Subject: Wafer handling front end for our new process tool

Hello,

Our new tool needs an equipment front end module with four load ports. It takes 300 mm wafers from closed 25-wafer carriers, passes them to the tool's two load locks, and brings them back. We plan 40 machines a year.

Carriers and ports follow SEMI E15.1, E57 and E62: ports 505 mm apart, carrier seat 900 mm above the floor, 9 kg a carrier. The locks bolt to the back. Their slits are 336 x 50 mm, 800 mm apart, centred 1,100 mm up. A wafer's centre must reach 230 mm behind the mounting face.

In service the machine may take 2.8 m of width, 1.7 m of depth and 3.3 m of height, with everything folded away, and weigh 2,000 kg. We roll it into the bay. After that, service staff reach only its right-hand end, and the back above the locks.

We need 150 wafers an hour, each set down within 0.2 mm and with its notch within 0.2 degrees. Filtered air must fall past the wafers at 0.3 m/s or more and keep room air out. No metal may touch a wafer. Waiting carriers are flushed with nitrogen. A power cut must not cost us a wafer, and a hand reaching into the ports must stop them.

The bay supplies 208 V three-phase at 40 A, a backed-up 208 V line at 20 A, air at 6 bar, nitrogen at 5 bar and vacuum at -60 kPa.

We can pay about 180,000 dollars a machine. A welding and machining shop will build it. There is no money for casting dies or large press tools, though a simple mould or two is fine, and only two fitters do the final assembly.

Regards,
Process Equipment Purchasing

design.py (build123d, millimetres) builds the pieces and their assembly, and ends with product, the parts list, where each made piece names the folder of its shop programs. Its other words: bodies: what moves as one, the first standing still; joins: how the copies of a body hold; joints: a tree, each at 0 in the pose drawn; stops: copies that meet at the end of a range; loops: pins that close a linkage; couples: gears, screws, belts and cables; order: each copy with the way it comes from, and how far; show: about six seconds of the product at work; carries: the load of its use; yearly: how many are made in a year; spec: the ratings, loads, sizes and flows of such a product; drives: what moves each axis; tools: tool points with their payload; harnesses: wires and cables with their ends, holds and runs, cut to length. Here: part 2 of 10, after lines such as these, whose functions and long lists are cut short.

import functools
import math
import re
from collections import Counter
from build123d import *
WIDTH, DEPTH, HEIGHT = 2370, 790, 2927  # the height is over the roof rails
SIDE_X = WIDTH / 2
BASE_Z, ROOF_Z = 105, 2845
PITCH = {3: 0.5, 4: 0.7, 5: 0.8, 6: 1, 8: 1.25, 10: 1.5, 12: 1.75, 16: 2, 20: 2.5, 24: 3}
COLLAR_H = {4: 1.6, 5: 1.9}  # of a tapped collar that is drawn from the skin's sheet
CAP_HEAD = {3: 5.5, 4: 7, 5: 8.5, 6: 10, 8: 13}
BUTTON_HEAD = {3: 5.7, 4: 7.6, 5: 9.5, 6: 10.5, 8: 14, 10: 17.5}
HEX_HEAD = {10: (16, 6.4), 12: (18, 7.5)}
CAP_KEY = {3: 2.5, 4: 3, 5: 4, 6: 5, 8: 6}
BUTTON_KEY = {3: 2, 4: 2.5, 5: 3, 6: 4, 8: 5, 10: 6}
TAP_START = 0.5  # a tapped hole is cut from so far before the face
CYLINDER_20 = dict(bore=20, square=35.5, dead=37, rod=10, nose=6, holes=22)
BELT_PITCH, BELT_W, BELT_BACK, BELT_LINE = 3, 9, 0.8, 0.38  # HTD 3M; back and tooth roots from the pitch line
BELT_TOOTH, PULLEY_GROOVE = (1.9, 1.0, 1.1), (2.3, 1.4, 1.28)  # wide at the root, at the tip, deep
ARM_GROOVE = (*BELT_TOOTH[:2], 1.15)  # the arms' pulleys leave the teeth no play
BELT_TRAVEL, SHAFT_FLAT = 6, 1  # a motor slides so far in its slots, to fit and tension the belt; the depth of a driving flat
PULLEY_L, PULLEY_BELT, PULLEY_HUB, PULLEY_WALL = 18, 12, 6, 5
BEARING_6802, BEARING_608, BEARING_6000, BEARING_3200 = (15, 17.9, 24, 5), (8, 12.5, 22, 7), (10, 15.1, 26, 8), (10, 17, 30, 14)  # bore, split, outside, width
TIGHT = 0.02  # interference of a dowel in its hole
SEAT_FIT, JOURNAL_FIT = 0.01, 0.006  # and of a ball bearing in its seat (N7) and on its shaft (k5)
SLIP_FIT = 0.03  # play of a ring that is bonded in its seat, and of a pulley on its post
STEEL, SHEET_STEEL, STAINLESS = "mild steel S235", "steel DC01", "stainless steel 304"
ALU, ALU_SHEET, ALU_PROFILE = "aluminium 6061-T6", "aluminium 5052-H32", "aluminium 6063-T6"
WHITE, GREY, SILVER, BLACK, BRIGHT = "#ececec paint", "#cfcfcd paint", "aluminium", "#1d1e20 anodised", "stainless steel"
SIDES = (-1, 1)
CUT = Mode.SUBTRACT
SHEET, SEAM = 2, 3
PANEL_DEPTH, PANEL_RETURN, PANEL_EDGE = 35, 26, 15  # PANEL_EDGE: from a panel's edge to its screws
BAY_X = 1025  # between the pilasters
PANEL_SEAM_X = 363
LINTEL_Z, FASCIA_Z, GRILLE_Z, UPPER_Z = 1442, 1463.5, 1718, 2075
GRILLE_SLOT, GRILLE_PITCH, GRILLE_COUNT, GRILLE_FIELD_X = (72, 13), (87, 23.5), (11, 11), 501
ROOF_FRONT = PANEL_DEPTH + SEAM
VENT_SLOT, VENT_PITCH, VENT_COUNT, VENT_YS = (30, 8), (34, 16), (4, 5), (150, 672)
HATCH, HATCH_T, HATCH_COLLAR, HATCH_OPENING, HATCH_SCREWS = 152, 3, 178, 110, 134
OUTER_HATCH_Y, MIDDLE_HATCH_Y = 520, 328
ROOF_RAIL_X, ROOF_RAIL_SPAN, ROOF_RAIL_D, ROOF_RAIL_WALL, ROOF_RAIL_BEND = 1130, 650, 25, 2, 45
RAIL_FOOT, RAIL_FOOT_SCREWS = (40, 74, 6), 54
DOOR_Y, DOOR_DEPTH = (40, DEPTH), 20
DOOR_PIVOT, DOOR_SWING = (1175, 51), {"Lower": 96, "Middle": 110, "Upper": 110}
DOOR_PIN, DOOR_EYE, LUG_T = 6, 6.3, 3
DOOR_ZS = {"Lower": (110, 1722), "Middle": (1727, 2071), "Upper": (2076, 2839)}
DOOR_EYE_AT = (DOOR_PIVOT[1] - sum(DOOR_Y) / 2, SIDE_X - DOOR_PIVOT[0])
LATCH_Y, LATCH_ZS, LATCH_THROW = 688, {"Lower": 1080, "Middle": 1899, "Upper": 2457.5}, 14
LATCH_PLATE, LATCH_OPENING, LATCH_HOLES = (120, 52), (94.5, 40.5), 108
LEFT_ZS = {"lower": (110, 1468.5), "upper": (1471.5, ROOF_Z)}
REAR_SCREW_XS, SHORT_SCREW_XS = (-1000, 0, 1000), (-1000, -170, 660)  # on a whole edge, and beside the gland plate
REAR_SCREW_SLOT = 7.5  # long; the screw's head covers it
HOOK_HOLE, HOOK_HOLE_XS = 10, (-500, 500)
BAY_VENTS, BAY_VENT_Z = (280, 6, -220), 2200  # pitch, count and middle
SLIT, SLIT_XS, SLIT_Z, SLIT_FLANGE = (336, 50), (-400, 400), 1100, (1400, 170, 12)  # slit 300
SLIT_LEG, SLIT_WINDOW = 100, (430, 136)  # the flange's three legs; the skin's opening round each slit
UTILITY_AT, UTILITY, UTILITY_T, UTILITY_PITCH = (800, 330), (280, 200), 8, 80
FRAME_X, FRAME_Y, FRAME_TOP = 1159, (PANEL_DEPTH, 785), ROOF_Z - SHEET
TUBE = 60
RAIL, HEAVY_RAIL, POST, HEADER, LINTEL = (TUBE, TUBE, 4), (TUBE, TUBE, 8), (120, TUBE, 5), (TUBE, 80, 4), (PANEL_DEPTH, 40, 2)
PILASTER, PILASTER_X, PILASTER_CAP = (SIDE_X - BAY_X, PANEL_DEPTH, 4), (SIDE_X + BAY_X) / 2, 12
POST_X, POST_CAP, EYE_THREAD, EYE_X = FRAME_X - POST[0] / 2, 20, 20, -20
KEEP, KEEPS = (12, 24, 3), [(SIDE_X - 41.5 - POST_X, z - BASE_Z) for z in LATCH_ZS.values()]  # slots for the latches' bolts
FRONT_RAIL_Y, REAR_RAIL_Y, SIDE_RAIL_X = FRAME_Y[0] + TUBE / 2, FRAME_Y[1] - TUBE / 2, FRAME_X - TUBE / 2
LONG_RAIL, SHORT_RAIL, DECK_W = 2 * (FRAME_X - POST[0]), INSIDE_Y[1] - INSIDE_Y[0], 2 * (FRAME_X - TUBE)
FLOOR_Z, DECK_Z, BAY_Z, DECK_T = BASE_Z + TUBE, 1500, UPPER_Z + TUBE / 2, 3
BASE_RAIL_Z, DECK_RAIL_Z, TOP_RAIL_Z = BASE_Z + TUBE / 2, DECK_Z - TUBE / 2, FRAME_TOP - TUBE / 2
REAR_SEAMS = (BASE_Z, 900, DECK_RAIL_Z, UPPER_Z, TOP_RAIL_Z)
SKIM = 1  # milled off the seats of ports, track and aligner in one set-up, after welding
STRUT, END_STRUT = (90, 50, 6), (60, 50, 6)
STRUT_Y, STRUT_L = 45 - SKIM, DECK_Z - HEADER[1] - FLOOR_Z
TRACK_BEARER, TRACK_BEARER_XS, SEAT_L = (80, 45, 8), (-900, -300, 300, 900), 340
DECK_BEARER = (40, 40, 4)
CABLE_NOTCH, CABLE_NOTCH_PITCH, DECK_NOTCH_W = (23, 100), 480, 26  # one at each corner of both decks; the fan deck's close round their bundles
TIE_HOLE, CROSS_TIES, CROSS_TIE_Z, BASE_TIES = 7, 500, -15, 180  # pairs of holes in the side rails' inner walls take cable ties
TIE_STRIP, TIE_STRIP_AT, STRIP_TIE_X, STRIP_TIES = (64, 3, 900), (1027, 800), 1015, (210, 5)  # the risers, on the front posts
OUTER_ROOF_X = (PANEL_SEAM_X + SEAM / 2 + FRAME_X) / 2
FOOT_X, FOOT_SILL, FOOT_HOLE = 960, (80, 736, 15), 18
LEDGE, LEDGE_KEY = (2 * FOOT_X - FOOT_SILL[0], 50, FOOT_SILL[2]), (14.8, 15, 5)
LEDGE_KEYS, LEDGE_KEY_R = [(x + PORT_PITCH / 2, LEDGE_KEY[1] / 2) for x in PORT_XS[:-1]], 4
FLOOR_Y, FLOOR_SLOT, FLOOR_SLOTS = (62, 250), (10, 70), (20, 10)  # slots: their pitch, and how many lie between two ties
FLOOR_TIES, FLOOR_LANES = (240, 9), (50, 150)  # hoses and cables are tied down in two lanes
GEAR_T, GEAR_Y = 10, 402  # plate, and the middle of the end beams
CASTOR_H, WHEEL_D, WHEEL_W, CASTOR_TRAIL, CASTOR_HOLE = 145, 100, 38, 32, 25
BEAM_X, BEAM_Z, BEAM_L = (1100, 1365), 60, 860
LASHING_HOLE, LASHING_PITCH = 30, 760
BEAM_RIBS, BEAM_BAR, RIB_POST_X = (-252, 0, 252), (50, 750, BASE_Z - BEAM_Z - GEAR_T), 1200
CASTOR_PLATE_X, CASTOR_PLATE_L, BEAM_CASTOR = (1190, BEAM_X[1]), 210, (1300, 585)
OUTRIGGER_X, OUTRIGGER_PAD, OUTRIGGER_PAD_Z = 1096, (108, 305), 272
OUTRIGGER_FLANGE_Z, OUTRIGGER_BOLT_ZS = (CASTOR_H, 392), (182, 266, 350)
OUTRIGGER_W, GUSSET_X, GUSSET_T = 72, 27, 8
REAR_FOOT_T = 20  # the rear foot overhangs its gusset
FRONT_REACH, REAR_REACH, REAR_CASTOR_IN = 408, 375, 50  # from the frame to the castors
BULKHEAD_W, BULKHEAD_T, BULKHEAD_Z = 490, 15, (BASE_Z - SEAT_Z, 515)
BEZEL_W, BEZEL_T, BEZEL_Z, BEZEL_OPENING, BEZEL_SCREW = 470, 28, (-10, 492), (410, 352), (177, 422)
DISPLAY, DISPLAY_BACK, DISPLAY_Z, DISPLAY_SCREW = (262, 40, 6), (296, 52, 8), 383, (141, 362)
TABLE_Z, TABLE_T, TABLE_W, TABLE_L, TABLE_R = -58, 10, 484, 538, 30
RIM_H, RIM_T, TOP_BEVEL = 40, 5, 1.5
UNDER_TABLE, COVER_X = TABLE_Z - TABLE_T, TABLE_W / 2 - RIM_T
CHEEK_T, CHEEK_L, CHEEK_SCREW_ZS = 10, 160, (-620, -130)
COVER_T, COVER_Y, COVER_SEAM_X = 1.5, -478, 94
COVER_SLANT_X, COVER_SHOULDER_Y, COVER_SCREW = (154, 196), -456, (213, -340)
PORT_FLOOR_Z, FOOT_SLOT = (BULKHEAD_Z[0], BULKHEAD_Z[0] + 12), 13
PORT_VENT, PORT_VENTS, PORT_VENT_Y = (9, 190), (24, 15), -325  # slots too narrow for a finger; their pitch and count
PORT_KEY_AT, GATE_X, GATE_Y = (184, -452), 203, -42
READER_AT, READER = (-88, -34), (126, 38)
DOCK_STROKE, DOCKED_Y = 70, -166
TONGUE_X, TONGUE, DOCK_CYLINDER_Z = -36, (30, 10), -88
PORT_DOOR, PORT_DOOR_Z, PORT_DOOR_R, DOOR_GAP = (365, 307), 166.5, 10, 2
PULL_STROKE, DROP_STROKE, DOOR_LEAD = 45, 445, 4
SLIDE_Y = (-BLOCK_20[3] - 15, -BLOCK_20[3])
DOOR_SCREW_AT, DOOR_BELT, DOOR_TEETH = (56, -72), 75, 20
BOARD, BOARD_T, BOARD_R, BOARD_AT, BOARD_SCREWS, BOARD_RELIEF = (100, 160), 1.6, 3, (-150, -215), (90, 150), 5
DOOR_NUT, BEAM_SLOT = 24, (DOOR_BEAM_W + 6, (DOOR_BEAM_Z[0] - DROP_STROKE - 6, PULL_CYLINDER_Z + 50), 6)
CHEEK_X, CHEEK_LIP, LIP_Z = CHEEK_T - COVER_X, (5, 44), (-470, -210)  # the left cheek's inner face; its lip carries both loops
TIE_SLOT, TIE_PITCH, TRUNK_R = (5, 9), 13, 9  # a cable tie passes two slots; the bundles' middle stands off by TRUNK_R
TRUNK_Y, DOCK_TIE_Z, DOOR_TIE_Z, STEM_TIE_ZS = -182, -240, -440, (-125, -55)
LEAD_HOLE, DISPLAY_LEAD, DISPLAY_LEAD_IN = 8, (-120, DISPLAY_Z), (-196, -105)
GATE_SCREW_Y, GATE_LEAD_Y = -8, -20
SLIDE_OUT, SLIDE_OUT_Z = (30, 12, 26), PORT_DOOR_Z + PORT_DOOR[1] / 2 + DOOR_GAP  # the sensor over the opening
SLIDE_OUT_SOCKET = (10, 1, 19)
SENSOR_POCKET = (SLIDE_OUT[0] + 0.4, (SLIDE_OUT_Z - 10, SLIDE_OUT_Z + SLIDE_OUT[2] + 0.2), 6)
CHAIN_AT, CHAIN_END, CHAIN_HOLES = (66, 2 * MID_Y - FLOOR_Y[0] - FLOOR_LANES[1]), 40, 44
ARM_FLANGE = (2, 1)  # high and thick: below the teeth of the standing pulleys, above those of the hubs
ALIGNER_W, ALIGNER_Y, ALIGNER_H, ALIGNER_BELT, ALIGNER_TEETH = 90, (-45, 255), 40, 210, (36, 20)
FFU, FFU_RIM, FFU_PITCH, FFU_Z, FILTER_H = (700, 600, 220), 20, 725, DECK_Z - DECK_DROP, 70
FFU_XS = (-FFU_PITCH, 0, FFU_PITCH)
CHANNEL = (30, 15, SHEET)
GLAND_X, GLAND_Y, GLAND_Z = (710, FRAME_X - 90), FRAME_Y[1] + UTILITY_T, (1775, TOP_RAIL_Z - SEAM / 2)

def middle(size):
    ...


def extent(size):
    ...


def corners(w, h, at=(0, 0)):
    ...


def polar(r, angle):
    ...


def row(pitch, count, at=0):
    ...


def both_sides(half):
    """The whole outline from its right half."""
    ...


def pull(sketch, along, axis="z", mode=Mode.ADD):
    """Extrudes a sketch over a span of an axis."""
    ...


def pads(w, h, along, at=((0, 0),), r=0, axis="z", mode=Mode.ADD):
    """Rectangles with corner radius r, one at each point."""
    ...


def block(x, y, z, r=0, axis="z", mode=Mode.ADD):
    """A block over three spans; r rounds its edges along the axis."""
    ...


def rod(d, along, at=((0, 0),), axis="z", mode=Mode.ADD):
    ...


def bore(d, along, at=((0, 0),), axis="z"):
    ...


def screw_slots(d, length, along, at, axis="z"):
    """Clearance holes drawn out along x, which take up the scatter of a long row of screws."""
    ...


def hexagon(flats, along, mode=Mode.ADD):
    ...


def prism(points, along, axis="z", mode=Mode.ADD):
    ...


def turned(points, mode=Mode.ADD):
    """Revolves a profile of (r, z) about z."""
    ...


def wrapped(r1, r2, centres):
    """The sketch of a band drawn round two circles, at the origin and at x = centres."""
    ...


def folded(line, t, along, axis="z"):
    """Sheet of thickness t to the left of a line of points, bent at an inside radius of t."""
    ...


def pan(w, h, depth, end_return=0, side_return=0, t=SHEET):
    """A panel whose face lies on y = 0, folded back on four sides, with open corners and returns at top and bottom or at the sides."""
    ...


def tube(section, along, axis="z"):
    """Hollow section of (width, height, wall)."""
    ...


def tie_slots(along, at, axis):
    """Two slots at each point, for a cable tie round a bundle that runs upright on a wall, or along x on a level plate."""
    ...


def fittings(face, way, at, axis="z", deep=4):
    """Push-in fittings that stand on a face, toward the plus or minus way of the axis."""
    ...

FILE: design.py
def passage(d, start, end):
    """A drilled way between two points."""
    run = Vector(end) - Vector(start)
    with Locations(Plane(start, z_dir=run)):
        Cylinder(d / 2, run.length, align=(Align.CENTER, Align.CENTER, Align.MIN), mode=CUT)


def collars(name):
    """Draws a collar behind each tapped hole of a panel, which lengthens its thread"""
    for at, way, kind, d, start, _ in sorted(HOLES[name]):
        if kind == "tap":
            with Locations(Plane(Vector(at) + Vector(way) * (start + TAP_START), z_dir=way)):
                Cylinder((d + SHEET) / 2, SHEET + COLLAR_H[d], align=(Align.CENTER, Align.CENTER, Align.MIN))


def screw_holes(name):
    """Drills, counterbores and taps a piece for the screws and threaded parts that are fitted through it or into it."""
    alike = {}
    for at, way, kind, d, start, end in sorted(HOLES[name]):
        alike.setdefault((kind, d, end - start), []).append(Plane(Vector(at) + Vector(way) * start, z_dir=way))
    foot = (Align.CENTER, Align.CENTER, Align.MIN)
    for (kind, d, depth), planes in alike.items():
        with Locations(*planes):
            Cone(d / 2, d / 2 - depth, depth, align=foot, mode=CUT) if kind == "countersink" else Cylinder(d / 2, depth, align=foot, mode=CUT)


# ---- The list of pieces: each function enters itself, under its own name
PIECES = {}
HOLES = {}  # by piece, in its coordinates: (point, way, kind, diameter, from, to)


def entered(**entry):
    def enter(function):
        folder = function.__name__.removeprefix("make_")
        name = re.sub(r"\bm(?=\d)", "M", folder.replace("_", " ").capitalize())
        PIECES[name] = entry if "bought" in entry else {"folder": folder, **entry}
        return functools.cache(function)
    return enter


def made(material, finish, **more):
    return entered(material=material, finish=finish, **more)


def bought(name, material, finish, grams, **more):
    return entered(bought=name, material=material, finish=finish, grams=grams, **more)


def standard(name):
    return entered(bought=name, finish=BRIGHT)


def thread(d, start, end, pitch=None, male=True):
    """A thread on the piece's z axis."""
    return [{"male": male, "d": d, "pitch": pitch or PITCH[d], "from": [0, 0, start], "to": [0, 0, end]}]


# ---- Families of bought parts
def cap_screw(d, length):
    turned([(0, -length), (d / 2, -length), (d / 2, 0), (CAP_HEAD[d] / 2, 0), (CAP_HEAD[d] / 2, d), (0, d)])
    hexagon(CAP_KEY[d], (0.45 * d, d), CUT)


def button_screw(d, length):
    r, h = BUTTON_HEAD[d] / 2, 0.55 * d
    turned([(0, -length), (d / 2, -length), (d / 2, 0), (r, 0), (r, 0.15 * h), (0.8 * r, 0.6 * h), (0.45 * r, h), (0, h)])
    hexagon(BUTTON_KEY[d], (0.3 * h, h), CUT)


def countersunk_screw(d, length):
    turned([(0, -length), (d / 2, -length), (d / 2, -0.62 * d), (1.12 * d, 0), (0, 0)])
    hexagon(BUTTON_KEY[d], (-0.4 * d, 0), CUT)


def hexagon_bolt(d, length):
    rod(d, (-length, 0))
    hexagon(HEX_HEAD[d][0], (0, HEX_HEAD[d][1]))


def set_screw(d, length):
    rod(d, (-length, 0))
    hexagon(d / 2, (-d / 2, 0), CUT)


def ring(inside, outside, along):
    rod(outside, along)
    bore(inside, along)


def o_ring(inside, cord):
    Torus((inside + cord) / 2, cord / 2)


def inner_ring(bearing):
    ring(bearing[0], bearing[1], (0, bearing[3]))


def outer_ring(bearing):
    ring(bearing[1] + 0.1, bearing[2], (0, bearing[3]))


def bearing_seat(bearing, low, at=((0, 0),)):
    bore(bearing[2] - SEAT_FIT, (low, low + bearing[3]), at)


def journal(bearing):
    """The radius of a shaft in this bearing."""
    return (bearing[0] + JOURNAL_FIT) / 2


def guide_rail(section, length, play=0, mode=Mode.ADD):
    """A profile rail along x, standing on z = 0."""
    w, waist, h = section[0] / 2 + play, section[1] / 2 + play, section[2]
    prism(both_sides([(w, 0), (w, 0.45 * h), (waist, 0.58 * h), (waist, 0.68 * h), (w, 0.8 * h), (w, h + play)]), length, "x", mode)


def guide_block(section, size):
    length, steel, w, h = size
    block(steel, w, (4.5, h))
    block(length, w - 1, (4.5, h - 1))  # end caps with wipers
    guide_rail(section, length, 0.05, CUT)


def servo_case(square, bolts, flange, spigot, shaft, length):
    """The flange's face lies on z = 0, the plugs face +y."""
    block(square, square, (-length, 0), r=4)
    pads(0.3 * square, 0.3 * square, (-length, -flange), corners(square * 0.92, square * 0.92), mode=CUT)  # room for the screw heads
    rod(spigot[0], (0, spigot[1]))
    pads(square * 0.4, square * 0.3, (square / 2, square * 0.65), [(0, -length * 0.6), (0, -length * 0.88)], axis="y")
    bore(shaft[0] + 0.1, (-length / 2, spigot[1]))
    bore(2 * shaft[0] + 0.4, (-length / 2 - 0.05, -2 * flange + 0.05))


def servo_shaft(flange, shaft, length, **_):
    rod(shaft[0], (-length / 2, shaft[1]))
    rod(2 * shaft[0], (-length / 2, -2 * flange))
    block((-shaft[0], SHAFT_FLAT - shaft[0] / 2), shaft[0], (5, shaft[1]), mode=CUT)


def cylinder_ports(stroke):
    return [(0, 12), (0, 22 + stroke)]


def cylinder_case(size, stroke):
    """The rear face lies on z = 0, the rod leaves toward +z; the throttles and the switches' leads face -y."""
    length, side = size["dead"] + stroke, -size["square"] / 2
    block(size["square"], size["square"], (0, length), r=2)
    pads(4, 16, (side - 2, side), [(8, 17), (8, 17 + stroke)], axis="y")  # reed switches
    fittings(side, -1, cylinder_ports(stroke), "y", -side)
    bore(size["bore"], (12, 22 + stroke))
    bore(size["rod"] + 0.1, (22, length))


def cylinder_rod(size, stroke):
    """Piston and rod, drawn in."""
    rod(size["bore"] - 0.1, (12, 22))
    rod(size["rod"], (22, size["dead"] + stroke + size["nose"]))


def pitch_radius(teeth):
    return teeth * BELT_PITCH / (2 * math.pi)


def pulley_d(teeth):
    return 2 * (pitch_radius(teeth) - BELT_LINE)


def pulley_outline(teeth, groove=ARM_GROOVE):
    """The rim of a timing pulley, with a groove on +x."""
    r, (mouth, root, deep) = pulley_d(teeth) / 2, groove
    flanks = [(r, -mouth / 2), (r - deep, -root / 2), (r - deep, root / 2), (r, mouth / 2)]
    return [polar(radius, 360 * k / teeth + math.degrees(off / radius)) for k in range(teeth) for radius, off in flanks]


def toothed(teeth, along, flange):
    """An arm's pulley, with a flange below (-1) or above (1) its teeth."""
    face = along[flange > 0]
    prism(pulley_outline(teeth), along)
    rod(pulley_d(teeth) + 2 * ARM_FLANGE[0], (face, face + flange * ARM_FLANGE[1]))


def timing_belt(teeth1, teeth2, centres):
    """A closed belt about z = 0 on pulleys at the origin and at x = centres."""
    r1, r2 = pitch_radius(teeth1), pitch_radius(teeth2)
    lean = math.acos((r1 - r2) / centres)
    arc1, run, arc2 = r1 * (math.pi - lean), centres * math.sin(lean), r2 * lean
    count, (root, tip, deep) = round((arc1 + run + arc2) / BELT_PITCH), BELT_TOOTH
    half = count * BELT_PITCH

    def inside(s, depth):
        share = min(max((s - arc1) / (half - arc1 - arc2), 0), 1)
        angle = math.pi - s / r1 if share == 0 else (half - s) / r2 if share == 1 else lean
        r = r1 + share * (r2 - r1) - BELT_LINE - depth
        return share * centres + r * math.cos(angle), r * math.sin(angle)
    tooth = [(-root / 2, 0), (-tip / 2, deep), (tip / 2, deep), (root / 2, 0)]
    upper = [inside(k * BELT_PITCH + off, depth) for k in range(count + 1) for off, depth in tooth][2:-2]
    pull(wrapped(r1 + BELT_BACK, r2 + BELT_BACK, centres), BELT_W)
    prism(upper[::-1] + [(x, -y) for x, y in upper], BELT_W, mode=CUT)


def flanged_pulley(teeth, shaft, flat=0, nose=0):
    """Its hub stands on z = 0; the belt runs at PULLEY_BELT. A flat on +x of the bore carries the torque; a nose under the hub bears on a bearing."""
    rod(shaft + 2 * PULLEY_WALL, (0, PULLEY_HUB))
    prism(pulley_outline(teeth, PULLEY_GROOVE), (PULLEY_HUB + 1, PULLEY_L - 1))
    for z in (PULLEY_HUB, PULLEY_L - 1):
        rod(2 * pitch_radius(teeth) + 4, (z, z + 1))
    if nose:
        rod(shaft + 7, (-nose, 0))
    bore(shaft, (-nose, PULLEY_L))
    if flat:
        block((shaft / 2 - flat, shaft / 2), shaft, (-nose, PULLEY_L))


# ---- Frame: one weldment, coated after welding
def post():
    tube(POST, (0, FRAME_TOP - POST_CAP - BASE_Z))


def pilaster():
    tube(PILASTER, (0, ROOF_Z - PILASTER_CAP - BASE_Z))


@made(STEEL, WHITE)
def make_left_front_post():
    with BuildPart() as piece:
        post()
        screw_holes("Left front post")
    return piece.part


@made(STEEL, WHITE)
def make_right_front_post():
    with BuildPart() as piece:
        post()
        screw_holes("Right front post")
    return piece.part


@made(STEEL, WHITE)
def make_left_rear_post():
    with BuildPart() as piece:
        post()
        screw_holes("Left rear post")
    return piece.part


@made(STEEL, WHITE)
def make_right_rear_post():
    # Slots take the bolts of the door latches
    with BuildPart() as piece:
        post()
        pads(*KEEP[:2], (-TUBE / 2, 0), KEEPS, KEEP[2], "y", CUT)
        screw_holes("Right rear post")
    return piece.part


@made(STEEL, WHITE)
def make_left_pilaster():
    with BuildPart() as piece:
        pilaster()
        screw_holes("Left pilaster")
    return piece.part


@made(STEEL, WHITE)
def make_right_pilaster():
    with BuildPart() as piece:
        pilaster()
        screw_holes("Right pilaster")
    return piece.part


@made(STEEL, WHITE)
def make_pilaster_cap():
    with BuildPart() as piece:
        block(PILASTER[0], PILASTER[1], (-PILASTER_CAP, 0), r=1.5 * PILASTER[2])
        screw_holes("Pilaster cap")
    return piece.part


@bought("screw plug M12", STAINLESS, BRIGHT, 20, threads=thread(12, 0, -12))
def make_pilaster_plug():
    # Shuts the hole that vents the pilaster for welding and stoving
    with BuildPart() as piece:
        turned([(0, -12), (6, -12), (6, 0), (12, 0), (11, 3), (0, 3)])
        hexagon(8, (-3, 3), CUT)
    return piece.part


@made(STEEL, WHITE)
def make_front_base_rail():
    with BuildPart() as piece:
        tube(RAIL, LONG_RAIL, "x")
        bore(FOOT_HOLE, (-TUBE / 2, 0), [(side * FOOT_X, 0) for side in SIDES])
        screw_holes("Front base rail")
    return piece.part


@made(STEEL, WHITE)
def make_rear_base_rail():
    with BuildPart() as piece:
        tube(RAIL, LONG_RAIL, "x")
        bore(FOOT_HOLE, (-TUBE / 2, 0), [(side * FOOT_X, 0) for side in SIDES])
        screw_holes("Rear base rail")
    return piece.part


@made(STEEL, WHITE)
def make_port_header():
    with BuildPart() as piece:
        tube(HEADER, LONG_RAIL, "x")
        screw_holes("Port header")
    return piece.part


@made(STEEL, WHITE)
def make_lintel():
    with BuildPart() as piece:
        tube(LINTEL, 2 * BAY_X, "x")
    return piece.part


@made(STEEL, WHITE)
def make_grille_rail():
    with BuildPart() as piece:
        tube(RAIL, LONG_RAIL, "x")
        screw_holes("Grille rail")
    return piece.part


@made(STEEL, WHITE)
def make_bay_rail():
    with BuildPart() as piece:
        tube(RAIL, LONG_RAIL, "x")
        screw_holes("Bay rail")
    return piece.part


@made(STEEL, WHITE)
def make_front_top_rail():
    with BuildPart() as piece:
        tube(RAIL, LONG_RAIL, "x")
        screw_holes("Front top rail")
    return piece.part


@made(STEEL, WHITE)
def make_rear_rail():
    with BuildPart() as piece:
        tube(RAIL, LONG_RAIL, "x")
        screw_holes("Rear rail")
    return piece.part


@made(STEEL, WHITE)
def make_rear_deck_rail():
    with BuildPart() as piece:
        tube(RAIL, LONG_RAIL, "x")
        screw_holes("Rear deck rail")
    return piece.part


@made(STEEL, WHITE)
def make_rear_top_rail():
    with BuildPart() as piece:
        tube(RAIL, LONG_RAIL, "x")
        screw_holes("Rear top rail")
    return piece.part


@made(STEEL, WHITE)
def make_side_base_rail():
    # Its thick wall takes the end beam's bolts
    with BuildPart() as piece:
        tube(HEAVY_RAIL, SHORT_RAIL, "y")
        bore(TIE_HOLE, (0, TUBE / 2), corners(BASE_TIES, TIE_PITCH), "x")
        screw_holes("Side base rail")
    return piece.part


CROSS_TIE_HOLES = [(y, CROSS_TIE_Z) for at in row(CROSS_TIES, 2) for y in row(TIE_PITCH, 2, at)]


@made(STEEL, WHITE)
def make_cross_rail():
    with BuildPart() as piece:
        tube(RAIL, SHORT_RAIL, "y")
        bore(TIE_HOLE, (0, TUBE / 2), CROSS_TIE_HOLES, "x")
    return piece.part


@made(STEEL, WHITE)
def make_side_top_rail():
    with BuildPart() as piece:
        tube(RAIL, SHORT_RAIL, "y")
        screw_holes("Side top rail")
    return piece.part


@made(STEEL, WHITE)
def make_aligner_rail():
    with BuildPart() as piece:
        tube(HEAVY_RAIL, SHORT_RAIL, "y")
        pads(TUBE, SEAT_L, (TUBE / 2 - SKIM, TUBE / 2), [(0, middle(ALIGNER_Y))], mode=CUT)
        screw_holes("Aligner rail")
    return piece.part


@made(STEEL, WHITE)
def make_track_bearer():
    with BuildPart() as piece:
        tube(TRACK_BEARER, SHORT_RAIL, "y")
        block(TRACK_BEARER[0], SEAT_L, (TRACK_BEARER[1] / 2 - SKIM, TRACK_BEARER[1] / 2), mode=CUT)
        screw_holes("Track bearer")
    return piece.part


@made(STEEL, WHITE)
def make_deck_bearer():
    with BuildPart() as piece:
        tube(DECK_BEARER, SHORT_RAIL, "y")
        screw_holes("Deck bearer")
    return piece.part


def strut(section):
    tube(section, (0, STRUT_L))
    block(section[0], (-section[1] / 2, SKIM - section[1] / 2), (0, STRUT_L), mode=CUT)


@made(STEEL, WHITE)
def make_port_ledge():
    # The bulkheads stand on it between its keys, which sets their height and pitch
    with BuildPart() as piece:
        block(LEDGE[0], (0, LEDGE[1]), (-LEDGE[2], 0))
        pads(*LEDGE_KEY[:2], (0, LEDGE_KEY[2]), LEDGE_KEYS, LEDGE_KEY_R)
    return piece.part


@made(STEEL, WHITE)
def make_port_strut():
    # Its front is the ports' mounting plane, after SEMI E63
    with BuildPart() as piece:
        strut(STRUT)
        screw_holes("Port strut")
    return piece.part


@made(STEEL, WHITE)
def make_end_strut():
    with BuildPart() as piece:
        strut(END_STRUT)
        screw_holes("End strut")
    return piece.part


@made(STEEL, WHITE)
def make_post_cap():
    # With the outer roof sheets off, four eye bolts DIN 580 M20 in these lift the machine
    with BuildPart() as piece:
        block(POST[0], POST[1] - 4, POST_CAP, r=1.5 * POST[2])
        screw_holes("Post cap")
    return piece.part


@made(STEEL, WHITE)
def make_fan_deck():
    # Parts the plenum from the clean room
    with BuildPart() as piece:
        block(DECK_W, SHORT_RAIL, (-DECK_T, 0))
        pads(FFU[0] - 2 * FFU_RIM, FFU[1] - 2 * FFU_RIM, (-DECK_T, 0), [(x, 0) for x in FFU_XS], 5, mode=CUT)
        pads(2 * CABLE_NOTCH[0], DECK_NOTCH_W, (-DECK_T, 0), corners(DECK_W, CROSS_TIES), 12, mode=CUT)
        screw_holes("Fan deck")
    return piece.part


@made(STEEL, WHITE)
def make_bay_floor():
    # Parts the electrical bay from the plenum
    with BuildPart() as piece:
        block(DECK_W, SHORT_RAIL, (-DECK_T, 0))
        pads(2 * CABLE_NOTCH[0], CABLE_NOTCH[1], (-DECK_T, 0), corners(DECK_W, CABLE_NOTCH_PITCH), 6, mode=CUT)
    return piece.part


@made(STEEL, WHITE)
def make_tie_strip():
    with BuildPart() as piece:
        w, t, h = TIE_STRIP
        block(w, (0, t), h, 5, "y")
        tie_slots((0, t), [(STRIP_TIE_X - TIE_STRIP_AT[0], z) for z in row(*STRIP_TIES)], "y")
    return piece.part


@made(SHEET_STEEL, WHITE)
def make_prefilter_channel():
    with BuildPart() as piece:
        w, leg, wall = CHANNEL
        block(DECK_W + TUBE, w, (0, leg))
        block(DECK_W + TUBE, w - 2 * wall, (wall, leg), mode=CUT)
    return piece.part


@made(STEEL, WHITE)
def make_door_lug():
    with BuildPart() as piece:
        prism([(FRAME_X - DOOR_PIVOT[0], -8), (8, -8, 4), (8, 14, 4), (FRAME_X - DOOR_PIVOT[0], 36)], (-LUG_T, 0))
        bore(DOOR_PIN - TIGHT, (-LUG_T, 0))
    return piece.part


@made(STEEL, WHITE)
def make_foot_sill():
    # Takes two feet, and carries both base rails
    with BuildPart() as piece:
        block(*FOOT_SILL[:2], (-FOOT_SILL[2], 0))
        screw_holes("Foot sill")
    return piece.part


@made(STEEL, GREY)
def make_outrigger_pad():
    with BuildPart() as piece:
        block(OUTRIGGER_PAD[0], (-GEAR_T, 0), OUTRIGGER_PAD[1], r=10, axis="y")
        screw_holes("Outrigger pad")
    return piece.part


@bought("stainless levelling foot M16 x 100, solid base 80, 1200 kg", STAINLESS, BRIGHT, 246, threads=thread(16, -35, -135))
def make_levelling_foot():
    # Its sole is z = 0
    with BuildPart() as piece:
        turned([(0, 0), (40, 0), (40, -5), (13, -20), (8, -26), (8, -135), (0, -135)])
        hexagon(24, (-35, -26))
    return piece.part


@standard("ISO4032 M16")
def make_foot_nut():
    with BuildPart() as piece:
        hexagon(24, (0, 14.8))
        bore(16, (0, 14.8))
    return piece.part


# ---- Transport gear: each end beam about its middle, each outrigger about its flange


@made(STEEL, GREY)
def make_beam_plate():
    with BuildPart() as piece:
        block(extent(BEAM_X), BEAM_L, (0, GEAR_T))
        bore(LASHING_HOLE, (0, GEAR_T), [(extent(BEAM_X) / 2 - LASHING_HOLE, y) for y in row(LASHING_PITCH, 2)])
        screw_holes("Beam plate")
    return piece.part


@made(STEEL, GREY)
def make_beam_riser():
    with BuildPart() as piece:
        block(extent(CASTOR_PLATE_X), GEAR_T, (0, CASTOR_H - BEAM_Z))
    return piece.part


@made(STEEL, GREY)
def make_castor_plate():
    # About the castor's stud
    with BuildPart() as piece:
        (x0, x1), y0 = [x - BEAM_CASTOR[0] for x in CASTOR_PLATE_X], BEAM_L / 2 - BEAM_CASTOR[1]
        prism([(x0, y0), (x1, y0), (x1, y0 + CASTOR_PLATE_L, 22), (x0, y0 + CASTOR_PLATE_L, 10)], GEAR_T)
        bore(CASTOR_HOLE, GEAR_T)
    return piece.part


@made(STEEL, GREY)
def make_beam_bar():
    # Both posts and the rail between them stand on it
    with BuildPart() as piece:
        block(*BEAM_BAR[:2], (0, BEAM_BAR[2]))
        screw_holes("Beam bar")
    return piece.part


@made(STEEL, GREY)
def make_beam_gusset():
    with BuildPart() as piece:
        root, toe, high = SIDE_RAIL_X + BEAM_BAR[0] / 2 - RIB_POST_X, BEAM_X[1] - 8 - RIB_POST_X, BEAM_BAR[2] - 1
        prism([(root, 0), (toe, 0), (toe, 3), (0, 28), (0, high), (root, high)], GUSSET_T, "y")
    return piece.part


@made(STEEL, GREY)
def make_outrigger_flange():
    with BuildPart() as piece:
        prism(both_sides([(OUTRIGGER_W / 2, 0), (OUTRIGGER_W / 2, extent(OUTRIGGER_FLANGE_Z), 8)]), (-GEAR_T, 0), "y")
        screw_holes("Outrigger flange")
    return piece.part


@made(STEEL, GREY)
def make_front_outrigger_foot():
    # About the castor's stud
    with BuildPart() as piece:
        prism(both_sides([(52, -48, 25), (52, 40, 60), (OUTRIGGER_W / 2, 110, 60), (OUTRIGGER_W / 2, FRONT_REACH - 2 * GEAR_T)]), GEAR_T)
        bore(CASTOR_HOLE, GEAR_T)
    return piece.part


@made(STEEL, GREY)
def make_rear_outrigger_foot():
    # About the castor's stud
    with BuildPart() as piece:
        root, edge = REAR_REACH - 2 * GEAR_T, REAR_CASTOR_IN + OUTRIGGER_W / 2
        prism([(-75, -62, 20), (55, -62, 40), (55, 170, 40), (edge, 260, 40), (edge, root), (edge - OUTRIGGER_W, root), (-75, 170, 40)], REAR_FOOT_T)
        bore(CASTOR_HOLE, REAR_FOOT_T)
    return piece.part


def gusset(length, foot_t):
    high = extent(OUTRIGGER_FLANGE_Z) - foot_t - 10
    prism([(0, 0), (0, high), (-25, high), (-length, 12), (-length, 0)], GUSSET_T, "x")


@made(STEEL, GREY)
def make_front_gusset():
    with BuildPart() as piece:
        gusset(FRONT_REACH - 45, GEAR_T)
    return piece.part


@made(STEEL, GREY)
def make_rear_gusset():
    with BuildPart() as piece:
        gusset(REAR_REACH / 2, REAR_FOOT_T)
    return piece.part


CASTOR = "heavy-duty jacking swivel castor, cast nylon wheel 100 x 38, stem M24 x 95, 700 kg"


@bought(CASTOR, "steel", "zinc steel", 1500, threads=thread(24, 0, 84))
def make_castor_fork():
    # The seat is z = 0, the wheel trails toward +x
    with BuildPart() as piece:
        axle, cheek = WHEEL_D / 2 - CASTOR_H, WHEEL_W / 2 + 2
        turned([(0, -36), (40, -36), (43, -26, 4), (34, -21), (43, -16, 3), (40, -8), (20, -8), (20, 0), (12, 0), (12, 84), (0, 84)])
        hexagon(19, (84, 95))
        for side in SIDES:
            prism([(-30, -34), (30, -34), (CASTOR_TRAIL + 16, axle - 14, 10), (CASTOR_TRAIL - 12, axle - 14, 10), (-26, -62, 30)], (side * cheek, side * (cheek + 4)), "y")
            rod(WHEEL_D - 30, (side * (WHEEL_W / 2 + 0.1), side * cheek), [(CASTOR_TRAIL, axle)], "y")  # thread guards
        rod(14, 2 * cheek + 20, [(CASTOR_TRAIL, axle)], "y")
        pedal = both_sides([(8, 4), (30, 12), (30, 15), (8, 8)])  # a rocker on the axle, which brakes the wheel
        prism([(CASTOR_TRAIL + x, axle + z) for x, z in pedal], (cheek + 5, cheek + 24), "y")
    return piece.part


@bought(CASTOR, "PA6 cast", "black plastic", 600)
def make_castor_wheel():
    with BuildPart() as piece:
        turned([(7.05, -WHEEL_W / 2), (WHEEL_D / 2, -WHEEL_W / 2, 9), (WHEEL_D / 2, WHEEL_W / 2, 9), (7.05, WHEEL_W / 2)])
    return piece.part


@bought("tall collar nut M24", "steel", "zinc steel", 330, threads=thread(24, 0, 64, male=False))
def make_jack_nut():
    with BuildPart() as piece:
        turned([(0, 0), (24, 0), (24, 5), (15, 9), (15, 24), (0, 24)])
        hexagon(36, (24, 64))
        bore(24, (0, 64))
    return piece.part


# ---- Skin: each panel about the middle of its face, each roof sheet about its front edge
def front_panel(w, low, high):
    pan(w - SEAM, high - low - SEAM, PANEL_DEPTH, end_return=PANEL_RETURN)


def slot_field(pitch, count, at):
    return [(u, v) for u in row(pitch[0], count[0], at[0]) for v in row(pitch[1], count[1], at[1])]


@made(SHEET_STEEL, WHITE)
def make_fascia():
    with BuildPart() as piece:
        front_panel(2 * BAY_X, FASCIA_Z, GRILLE_Z)
        collars("Fascia")
        screw_holes("Fascia")
    return piece.part


@made(SHEET_STEEL, WHITE)
def make_grille():
    with BuildPart() as piece:
        front_panel(2 * BAY_X, GRILLE_Z, UPPER_Z)
        pads(*GRILLE_SLOT, 4 * SHEET, [p for side in SIDES for p in slot_field(GRILLE_PITCH, GRILLE_COUNT, (side * GRILLE_FIELD_X, 0))], axis="y", mode=CUT)
        collars("Grille")
        screw_holes("Grille")
    return piece.part


@made(SHEET_STEEL, WHITE)
def make_middle_front_panel():
    with BuildPart() as piece:
        front_panel(2 * PANEL_SEAM_X - SEAM, UPPER_Z, ROOF_Z + SEAM / 2)
        collars("Middle front panel")
        screw_holes("Middle front panel")
    return piece.part


@made(SHEET_STEEL, WHITE)
def make_outer_front_panel():
    with BuildPart() as piece:
        front_panel(BAY_X - PANEL_SEAM_X - SEAM, UPPER_Z, ROOF_Z + SEAM / 2)
        collars("Outer front panel")
        screw_holes("Outer front panel")
    return piece.part


def roof(w, hatch_y):
    back = FRAME_Y[1] + SHEET - ROOF_FRONT
    folded([(back, REAR_SEAMS[-1] + SEAM / 2 - ROOF_Z), (back, 0), (0, 0)], SHEET, w, "x")
    pads(*VENT_SLOT, 4 * SHEET, [p for y in VENT_YS for p in slot_field(VENT_PITCH, VENT_COUNT, (0, y - ROOF_FRONT))], mode=CUT)
    pads(HATCH_OPENING, HATCH_OPENING, (-SHEET, 0), [(0, hatch_y - ROOF_FRONT)], 8, mode=CUT)


@made(SHEET_STEEL, WHITE)
def make_middle_roof():
    with BuildPart() as piece:
        roof(2 * PANEL_SEAM_X - SEAM, MIDDLE_HATCH_Y)
        collars("Middle roof")
        screw_holes("Middle roof")
    return piece.part


@made(SHEET_STEEL, WHITE)
def make_left_roof():
    with BuildPart() as piece:
        roof(2 * (FRAME_X - OUTER_ROOF_X), OUTER_HATCH_Y)
        collars("Left roof")
        screw_holes("Left roof")
    return piece.part


@made(SHEET_STEEL, WHITE)
def make_right_roof():
    with BuildPart() as piece:
        roof(2 * (FRAME_X - OUTER_ROOF_X), OUTER_HATCH_Y)
        collars("Right roof")
        screw_holes("Right roof")
    return piece.part


@made(SHEET_STEEL, WHITE)
def make_hatch_collar():
    with BuildPart() as piece:
        block(HATCH_COLLAR, HATCH_COLLAR, (0, SHEET), r=6)
        block(HATCH_OPENING, HATCH_OPENING, (0, SHEET), r=8, mode=CUT)
        screw_holes("Hatch collar")
    return piece.part


@made(SHEET_STEEL, "#f8f8fa paint")
def make_hatch_cover():
    with BuildPart() as piece:
        block(HATCH, HATCH, (0, HATCH_T), r=4)
        screw_holes("Hatch cover")
    return piece.part


@made(STAINLESS, "polished stainless steel")
def make_roof_rail():
    with BuildPart() as piece:
        rise, half = HEIGHT - ROOF_RAIL_D / 2 - ROOF_Z - RAIL_FOOT[2], ROOF_RAIL_SPAN / 2
        with BuildLine(Plane.YZ) as path:
            FilletPolyline((-half, 0), (-half, rise), (half, rise), (half, 0), radius=ROOF_RAIL_BEND)
        with BuildSketch(Pos(0, -half)):
            Circle(ROOF_RAIL_D / 2)
            Circle(ROOF_RAIL_D / 2 - ROOF_RAIL_WALL, mode=CUT)
        sweep(path=path.wire())
    return piece.part

@made(STAINLESS, BRIGHT)
def make_roof_rail_foot():
    with BuildPart() as piece:
        block(RAIL_FOOT[0], RAIL_FOOT[1], (0, RAIL_FOOT[2]), r=6)
        bore(6, (0, RAIL_FOOT[2]))  # vents the tube for welding
        screw_holes("Roof rail foot")
    return piece.part


def side_door(which):
    """Its x runs toward the rear of the machine."""
    pan(extent(DOOR_Y), extent(DOOR_ZS[which]), DOOR_DEPTH)
    bore(DOOR_EYE, extent(DOOR_ZS[which]), [DOOR_EYE_AT])
    pads(*LATCH_OPENING, (0, SHEET), [(LATCH_Y - middle(DOOR_Y), LATCH_ZS[which] - middle(DOOR_ZS[which]))], axis="y", mode=CUT)


def door_gasket(which):
    x0, x1, h, y = 32 - extent(DOOR_Y) / 2, extent(DOOR_Y) / 2 - 13, extent(DOOR_ZS[which]) - 10, (SHEET, SIDE_X - FRAME_X)
    block((x0, x1), y, h, r=4, axis="y")
    block((x0 + 15, x1 - 15), y, h - 30, r=4, axis="y", mode=CUT)


@made(SHEET_STEEL, WHITE)
def make_lower_door():
    with BuildPart() as piece:
        side_door("Lower")
        screw_holes("Lower door")
    return piece.part


@made(SHEET_STEEL, WHITE)
def make_middle_door():
    with BuildPart() as piece:
        side_door("Middle")
        screw_holes("Middle door")
    return piece.part


@made(SHEET_STEEL, WHITE)
def make_upper_door():
    with BuildPart() as piece:
        side_door("Upper")
        screw_holes("Upper door")
    return piece.part


@made("foam", "grey foam")
def make_lower_door_gasket():
    with BuildPart() as piece:
        door_gasket("Lower")
        block((40 - extent(DOOR_Y) / 2, extent(DOOR_Y) / 2 - 20), (SHEET, SIDE_X - FRAME_X), tuple(row(20, 2, DECK_RAIL_Z - middle(DOOR_ZS["Lower"]))))  # seals the plenum from the clean room
    return piece.part


@made("foam", "grey foam")
def make_middle_door_gasket():
    with BuildPart() as piece:
        door_gasket("Middle")
    return piece.part


LATCH = "flush slam latch 120 x 52 with lock, sprung bolt"


@bought(LATCH, "zinc", "satin nickel", 260)
def make_latch_case():
    with BuildPart() as piece:
        block(LATCH_PLATE[0], (-3, 0), LATCH_PLATE[1], r=4, axis="y")
        block((-33, 47), (0, 20), 40)
        block(66, (20, 48), 40)
        rod(18, (-5, -3), [(-34, 0)], "y")
        block((-20, 42), (-3, 12), 26, r=6, axis="y", mode=CUT)  # finger well
        block((16 - LATCH_THROW, 28), (0, 36), 16.2, mode=CUT)
        block((-10 - LATCH_THROW, 33), (35.9, 44.1), 16.2, mode=CUT)
        screw_holes("Latch case")
    return piece.part


@bought(LATCH, "zinc", "black paint", 60)
def make_latch_bolt():
    with BuildPart() as piece:
        prism([(-10, 36), (16, 36), (16, 11.5), (-5, 11.5), (-5, 6), (26, 6), (30, -2), (38, -2), (38, 11.5), (28, 11.5), (28, 36), (49, 36), (49, 38), (43, 44), (-10, 44)], 16)
    return piece.part


@bought("inductive safety door switch M18, 24 V, two channels", STAINLESS, BRIGHT, 70, threads=thread(18, 0, -25, 1))
def make_door_switch():
    with BuildPart() as piece:
        rod(18, (-25, 21))
        hexagon(22, (0, 4))
    return piece.part


@standard("ISO2338 6x16")
def make_door_pin():
    with BuildPart() as piece:
        rod(6, (0, 16))
    return piece.part


def left_panel(which):
    pan(extent(DOOR_Y), extent(LEFT_ZS[which]), SIDE_X - FRAME_X, side_return=PANEL_RETURN + 2)


@made(SHEET_STEEL, WHITE)
def make_left_lower_panel():
    with BuildPart() as piece:
        left_panel("lower")
        screw_holes("Left lower panel")
    return piece.part


@made(SHEET_STEEL, WHITE)
def make_left_upper_panel():
    with BuildPart() as piece:
        left_panel("upper")
        screw_holes("Left upper panel")
    return piece.part


def rear_screws(k):
    """The screws along a rear panel's lower edge, and those along its upper one."""
    edge = extent(REAR_SEAMS[k:k + 2]) / 2 - PANEL_EDGE
    return [[(x, end * edge) for x in (REAR_SCREW_XS if z < GLAND_Z[0] else SHORT_SCREW_XS)] for end, z in zip(SIDES, REAR_SEAMS[k:])]


def rear_panel(k):
    """It is lifted by hooks in two holes that the rail behind shuts. Gives the height of its middle."""
    high = extent(REAR_SEAMS[k:k + 2]) - SEAM
    block(2 * FRAME_X, (0, SHEET), high, r=2, axis="y")
    bore(HOOK_HOLE, (0, SHEET), [(x, high / 2 - PANEL_EDGE) for x in HOOK_HOLE_XS], "y")
    for screws in rear_screws(k):
        screw_slots(5, REAR_SCREW_SLOT, (0, SHEET), screws, "y")
    return middle(REAR_SEAMS[k:k + 2])


@made(SHEET_STEEL, WHITE)
def make_rear_lower_panel():
    with BuildPart() as piece:
        z = rear_panel(0)
        pads(UTILITY[0] - 40, UTILITY[1] - 40, (0, SHEET), [(UTILITY_AT[0], UTILITY_AT[1] - z)], 5, "y", CUT)
        pads(2 * (OUTRIGGER_PAD[0] / 2 + FRAME_X - OUTRIGGER_X + 6), OUTRIGGER_PAD[1] + 40, (0, SHEET), [(side * FRAME_X, OUTRIGGER_PAD_Z - 14 - z) for side in SIDES], 3, "y", CUT)
    return piece.part


@made(SHEET_STEEL, WHITE)
def make_rear_middle_panel():
    # Stitch-welded to posts and rails, and caulked
    with BuildPart() as piece:
        block(2 * FRAME_X, (0, SHEET), extent(REAR_SEAMS[1:3]) - SEAM, r=2, axis="y")
        pads(*SLIT_WINDOW, (0, SHEET), [(x, SLIT_Z - middle(REAR_SEAMS[1:3])) for x in SLIT_XS], 6, "y", CUT)
        screw_holes("Rear middle panel")
    return piece.part


def gland_notch(z):
    """A panel whose middle is at this height comes off with the supplies connected."""
    block((GLAND_X[0] - SEAM, SIDE_X), (0, SHEET), (GLAND_Z[0] - SEAM - z, HEIGHT - z), 5, "y", CUT)


@made(SHEET_STEEL, WHITE)
def make_rear_plenum_panel():
    # The fan filter units come out here, over the load locks
    with BuildPart() as piece:
        gland_notch(rear_panel(2))
    return piece.part


@made(SHEET_STEEL, WHITE)
def make_rear_upper_panel():
    with BuildPart() as piece:
        z = rear_panel(3)
        gland_notch(z)
        inlets = [p for x in row(*BAY_VENTS) for p in slot_field(VENT_PITCH, VENT_COUNT, (x, BAY_VENT_Z - z))]
        pads(*VENT_SLOT, (0, SHEET), inlets, axis="y", mode=CUT)  # cool air enters here, rises past the gear and leaves by the roof
    return piece.part


@made(STEEL, WHITE)
def make_gland_plate():
    with BuildPart() as piece:
        block(extent(GLAND_X), extent(GLAND_Z), (-UTILITY_T, 0), r=4)
        screw_holes("Gland plate")
    return piece.part


@made(STEEL, WHITE)
def make_slit_flange():
    # Part of the frame, on three legs between two rails. The gate valves of two load locks are bolted to it: slit 300
    with BuildPart() as piece:
        (w, h, t), legs = SLIT_FLANGE, (REAR_SEAMS[1] + TUBE / 2 - SLIT_Z, DECK_Z - TUBE - SLIT_Z)
        block(w, (0, t), h)
        pads(SLIT_LEG, extent(legs), (0, t), [(x, middle(legs)) for x in row((w - SLIT_LEG) / 2, 3)], axis="y")
        pads(*SLIT, (0, t), [(x, 0) for x in SLIT_XS], 2, "y", CUT)
        screw_holes("Slit flange")
    return piece.part


@made(STAINLESS, BRIGHT)
def make_floor_plate():
    # The air leaves through it; its flange stands on the track bearers
    with BuildPart() as piece:
        w = extent(FLOOR_Y)
        folded([(w, TRACK_BEARER[1] - TUBE), (w, SHEET), (12, SHEET)], SHEET, LONG_RAIL - 4, "x")
        fields = row(FLOOR_TIES[0], FLOOR_TIES[1] - 1)
        xs = [x for at in fields for x in row(*FLOOR_SLOTS, at) if abs(x) > CHAIN_AT[0]]  # the middle stays whole for the chain's end
        pads(*FLOOR_SLOT, 4 * SHEET, [(x, middle(FLOOR_LANES)) for x in xs], mode=CUT)
        tie_slots((0, SHEET), [(x, y) for x in row(*FLOOR_TIES) for y in FLOOR_LANES], "z")
        collars("Floor plate")
        screw_holes("Floor plate")
    return piece.part


# ---- Load port: the fixed pieces, about the port's datum
def rod_end(size, stroke, out=True):
    """From a cylinder's rear face to the end of its rod."""
    return size["dead"] + size["nose"] + stroke * (2 if out else 1)


TONGUE_Y, BEAM_LUG_Y = -rod_end(CYLINDER_20, DOCK_STROKE) - TONGUE[1] / 2, SLIDE_Y[0] - rod_end(CYLINDER_20, PULL_STROKE)


def board_relief():
    """Leaves a land under each of the board's corners."""
    (x, z), (w, h), land = BOARD_AT, (BOARD[0] / 2 + 2, BOARD[1] / 2 + 2), 13
    half = [(w - land, -h, 5), (w - land, land - h, 3), (w, land - h, 5), (w, h - land, 5), (w - land, h - land, 3), (w - land, h, 5)]
    return [(x + u, z + v, r) for u, v, r in both_sides(half)]


@made(ALU, SILVER)
def make_bulkhead():
    with BuildPart() as piece:
        through = (0, BULKHEAD_T)
        block(BULKHEAD_W, through, BULKHEAD_Z)
        pads(PORT_DOOR[0] + 2 * DOOR_GAP, PORT_DOOR[1] + 2 * DOOR_GAP, through, [(0, PORT_DOOR_Z)], PORT_DOOR_R + DOOR_GAP, "y", CUT)
        block(BEAM_SLOT[0], through, *BEAM_SLOT[1:], "y", CUT)  # for the door's beam and hoses
        bore(LEAD_HOLE, through, [DISPLAY_LEAD, DISPLAY_LEAD_IN], "y")
        block(SENSOR_POCKET[0], (BULKHEAD_T - SLIDE_OUT[1], BULKHEAD_T), *SENSOR_POCKET[1:], "y", CUT)
        prism(board_relief(), (0, BOARD_RELIEF), "y", CUT)  # clears the board's solder side
        screw_holes("Bulkhead")
    return piece.part


@made(ALU, SILVER)
def make_bezel():
    with BuildPart() as piece:
        (w, top), (low, high) = (BEZEL_OPENING[0] / 2, BEZEL_OPENING[1]), BEZEL_Z
        prism(both_sides([(w - 18, top, 8), (w, top - 18, 8), (w, low), (BEZEL_W / 2, low), (BEZEL_W / 2, high, 4)]), (-BEZEL_T, 0), "y")
        pads(DISPLAY[0] + 0.4, DISPLAY[1] + 0.4, (-BEZEL_T, DISPLAY[2] - BEZEL_T), [(0, DISPLAY_Z)], 4, "y", CUT)
        block(DISPLAY_BACK[0] + 4, (DISPLAY[2] - BEZEL_T, 0), (top + 4, DISPLAY_Z + DISPLAY_BACK[1] / 2 + 2), 6, "y", CUT)  # takes the display
        for side in SIDES:
            for proud, height in ((18, 324), (22, 85)):  # ribs that guide the carrier's flange
                rib = [(w - 9, low), (w - 9, height, 2), (w, height, 5.5), (w, height + 6), (w + 9, height + 6), (w + 9, low)]
                prism([(side * x, *rest) for x, *rest in rib], (-proud, 0), "y")
        screw_holes("Bezel")
    return piece.part


@bought("status display, eight lamps, 24 V 2 W", "PC", "black plastic", 160)
def make_port_display():
    with BuildPart() as piece:
        block(DISPLAY_BACK[0], (0, DISPLAY_BACK[2]), DISPLAY_BACK[1], r=6, axis="y")
        block(DISPLAY[0], (-DISPLAY[2], 0), DISPLAY[1], r=4, axis="y")
        pads(22, 14, (-DISPLAY[2], 1 - DISPLAY[2]), [(x, 0) for x in row(31, 8)], 2, "y", CUT)
        screw_holes("Port display")
    return piece.part


@bought("laser distance switch, side view, range 400, 24 V, self-adhesive", "PC", "black plastic", 18)
def make_protrusion_sensor():
    # Looks down across the opening; a wafer that has slid out of its slot stops the door
    with BuildPart() as piece:
        w, t, h = SLIDE_OUT
        block(w, (-t, 0), (0, h), r=6, axis="y")
        bore(6, (0, 1), [(x, -t / 2) for x in row(9, 2)])
        pads(6, 7, (0, SLIDE_OUT_SOCKET[1]), [SLIDE_OUT_SOCKET[::2]], axis="y")
    return piece.part


@bought("carrier tag reader 134 kHz, 24 V, self-adhesive", "ABS", "#8c8c8c plastic", 60)
def make_tag_reader():
    with BuildPart() as piece:
        block(READER[0], (-5, 0), READER[1], r=4, axis="y")
        pads(READER[0] - 22, 6, (-5, -3), [(0, z) for z in row(11, 3)], 2, "y", CUT)
    return piece.part


@made(ALU, WHITE)
def make_right_port_cheek():
    with BuildPart() as piece:
        block((-CHEEK_X, COVER_X), (-CHEEK_L, 0), (BULKHEAD_Z[0], UNDER_TABLE))
        screw_holes("Right port cheek")
    return piece.part


@made(ALU, WHITE)
def make_left_port_cheek():
    with BuildPart() as piece:
        x, tip, (low, high) = (-COVER_X, CHEEK_X), -CHEEK_L - CHEEK_LIP[1], LIP_Z
        lip = [(-CHEEK_L, low, 8), (tip, low, 8), (tip, high, 8), (-CHEEK_L, high, 8)]  # lies behind the cover
        prism([(0, BULKHEAD_Z[0]), (-CHEEK_L, BULKHEAD_Z[0]), *lip, (-CHEEK_L, UNDER_TABLE), (0, UNDER_TABLE)], x, "x")
        block((-COVER_X, CHEEK_X - CHEEK_LIP[0]), (tip, -CHEEK_L), (BULKHEAD_Z[0], UNDER_TABLE), mode=CUT)
        tie_slots(x, [(TRUNK_Y, DOCK_TIE_Z), (TRUNK_Y, DOOR_TIE_Z)], "x")
        screw_holes("Left port cheek")
    return piece.part


@made(ALU, WHITE)
def make_port_floor():
    # Welded between the cheeks. The screw's tip enters by the slot; the bore is lifted over its bearing, which is bonded once the screw runs true
    with BuildPart() as piece:
        x, y = DOOR_SCREW_AT
        prism(both_sides([(-CHEEK_X, COVER_SHOULDER_Y + 6, 10), (-CHEEK_X, 0)]), PORT_FLOOR_Z)
        bore(BEARING_608[2] + SLIP_FIT, PORT_FLOOR_Z, [DOOR_SCREW_AT])
        pads(FOOT_SLOT, -y, PORT_FLOOR_Z, [(x, y / 2)], mode=CUT)
        pads(*PORT_VENT, PORT_FLOOR_Z, [(u, PORT_VENT_Y) for u in row(*PORT_VENTS)], 4, mode=CUT)  # lets out the air and the spent nitrogen
        screw_holes("Port floor")
    return piece.part


@made(ALU_SHEET, "#f4f4f4 paint")
def make_table_rim():
    with BuildPart() as piece:
        x = TABLE_W / 2
        prism(both_sides([(x, -TABLE_L, TABLE_R), (x, 0), (COVER_X, 0), (COVER_X, RIM_T - TABLE_L, TABLE_R - RIM_T)]), (UNDER_TABLE - RIM_H, UNDER_TABLE))
    return piece.part


def table_outline():
    return both_sides([(TABLE_W / 2 - 3, 3 - TABLE_L, TABLE_R - 3), (TABLE_W / 2 - 3, 0)])


@made(ALU, "#f4f4f4 paint")
def make_table():
    with BuildPart() as piece:
        through, tongue = (UNDER_TABLE, TABLE_Z), -rod_end(CYLINDER_20, DOCK_STROKE)
        prism(table_outline(), through)
        chamfer(piece.edges().group_by(Axis.Z)[-1], TOP_BEVEL)
        block((TONGUE_X - 38, TONGUE_X + 22), (tongue - TONGUE[1], tongue + DOCK_STROKE), through, 6, mode=CUT)  # its ends stop the dock
        block((TONGUE_X - 38, TONGUE_X - 10), (tongue - TONGUE[1] - 14, tongue + DOCK_STROKE + 14), through, 6, mode=CUT)  # the dock's hoses and leads
        pads(14, 16, through, [(READER_AT[0], 0)], 6, mode=CUT)  # the reader's lead
        bore(LEAD_HOLE, through, [PORT_KEY_AT] + [(side * GATE_X, GATE_Y + GATE_LEAD_Y) for side in SIDES])
        screw_holes("Table")
    return piece.part


def port_cover():
    """The right one, with a tab under the floor."""
    low = BULKHEAD_Z[0]
    folded([(COVER_SEAM_X, COVER_Y), (COVER_SLANT_X[0], COVER_Y), (COVER_SLANT_X[1], COVER_SHOULDER_Y), (COVER_X, COVER_SHOULDER_Y), (COVER_X, -CHEEK_L - 1.5)], COVER_T, (low + 3, UNDER_TABLE - 12))
    folded([(COVER_X - 36, low - COVER_T), (COVER_X, low - COVER_T), (COVER_X, low + 10)], COVER_T, (COVER_SHOULDER_Y + 24, -CHEEK_L - 1.5), "y")


@made(SHEET_STEEL, WHITE)
def make_right_port_cover():
    with BuildPart() as piece:
        port_cover()
        screw_holes("Right port cover")
    return piece.part


@made(SHEET_STEEL, WHITE)
def make_left_port_cover():
    with BuildPart() as piece:
        port_cover()
        mirror(about=Plane.YZ, mode=Mode.REPLACE)
        screw_holes("Left port cover")
    return piece.part
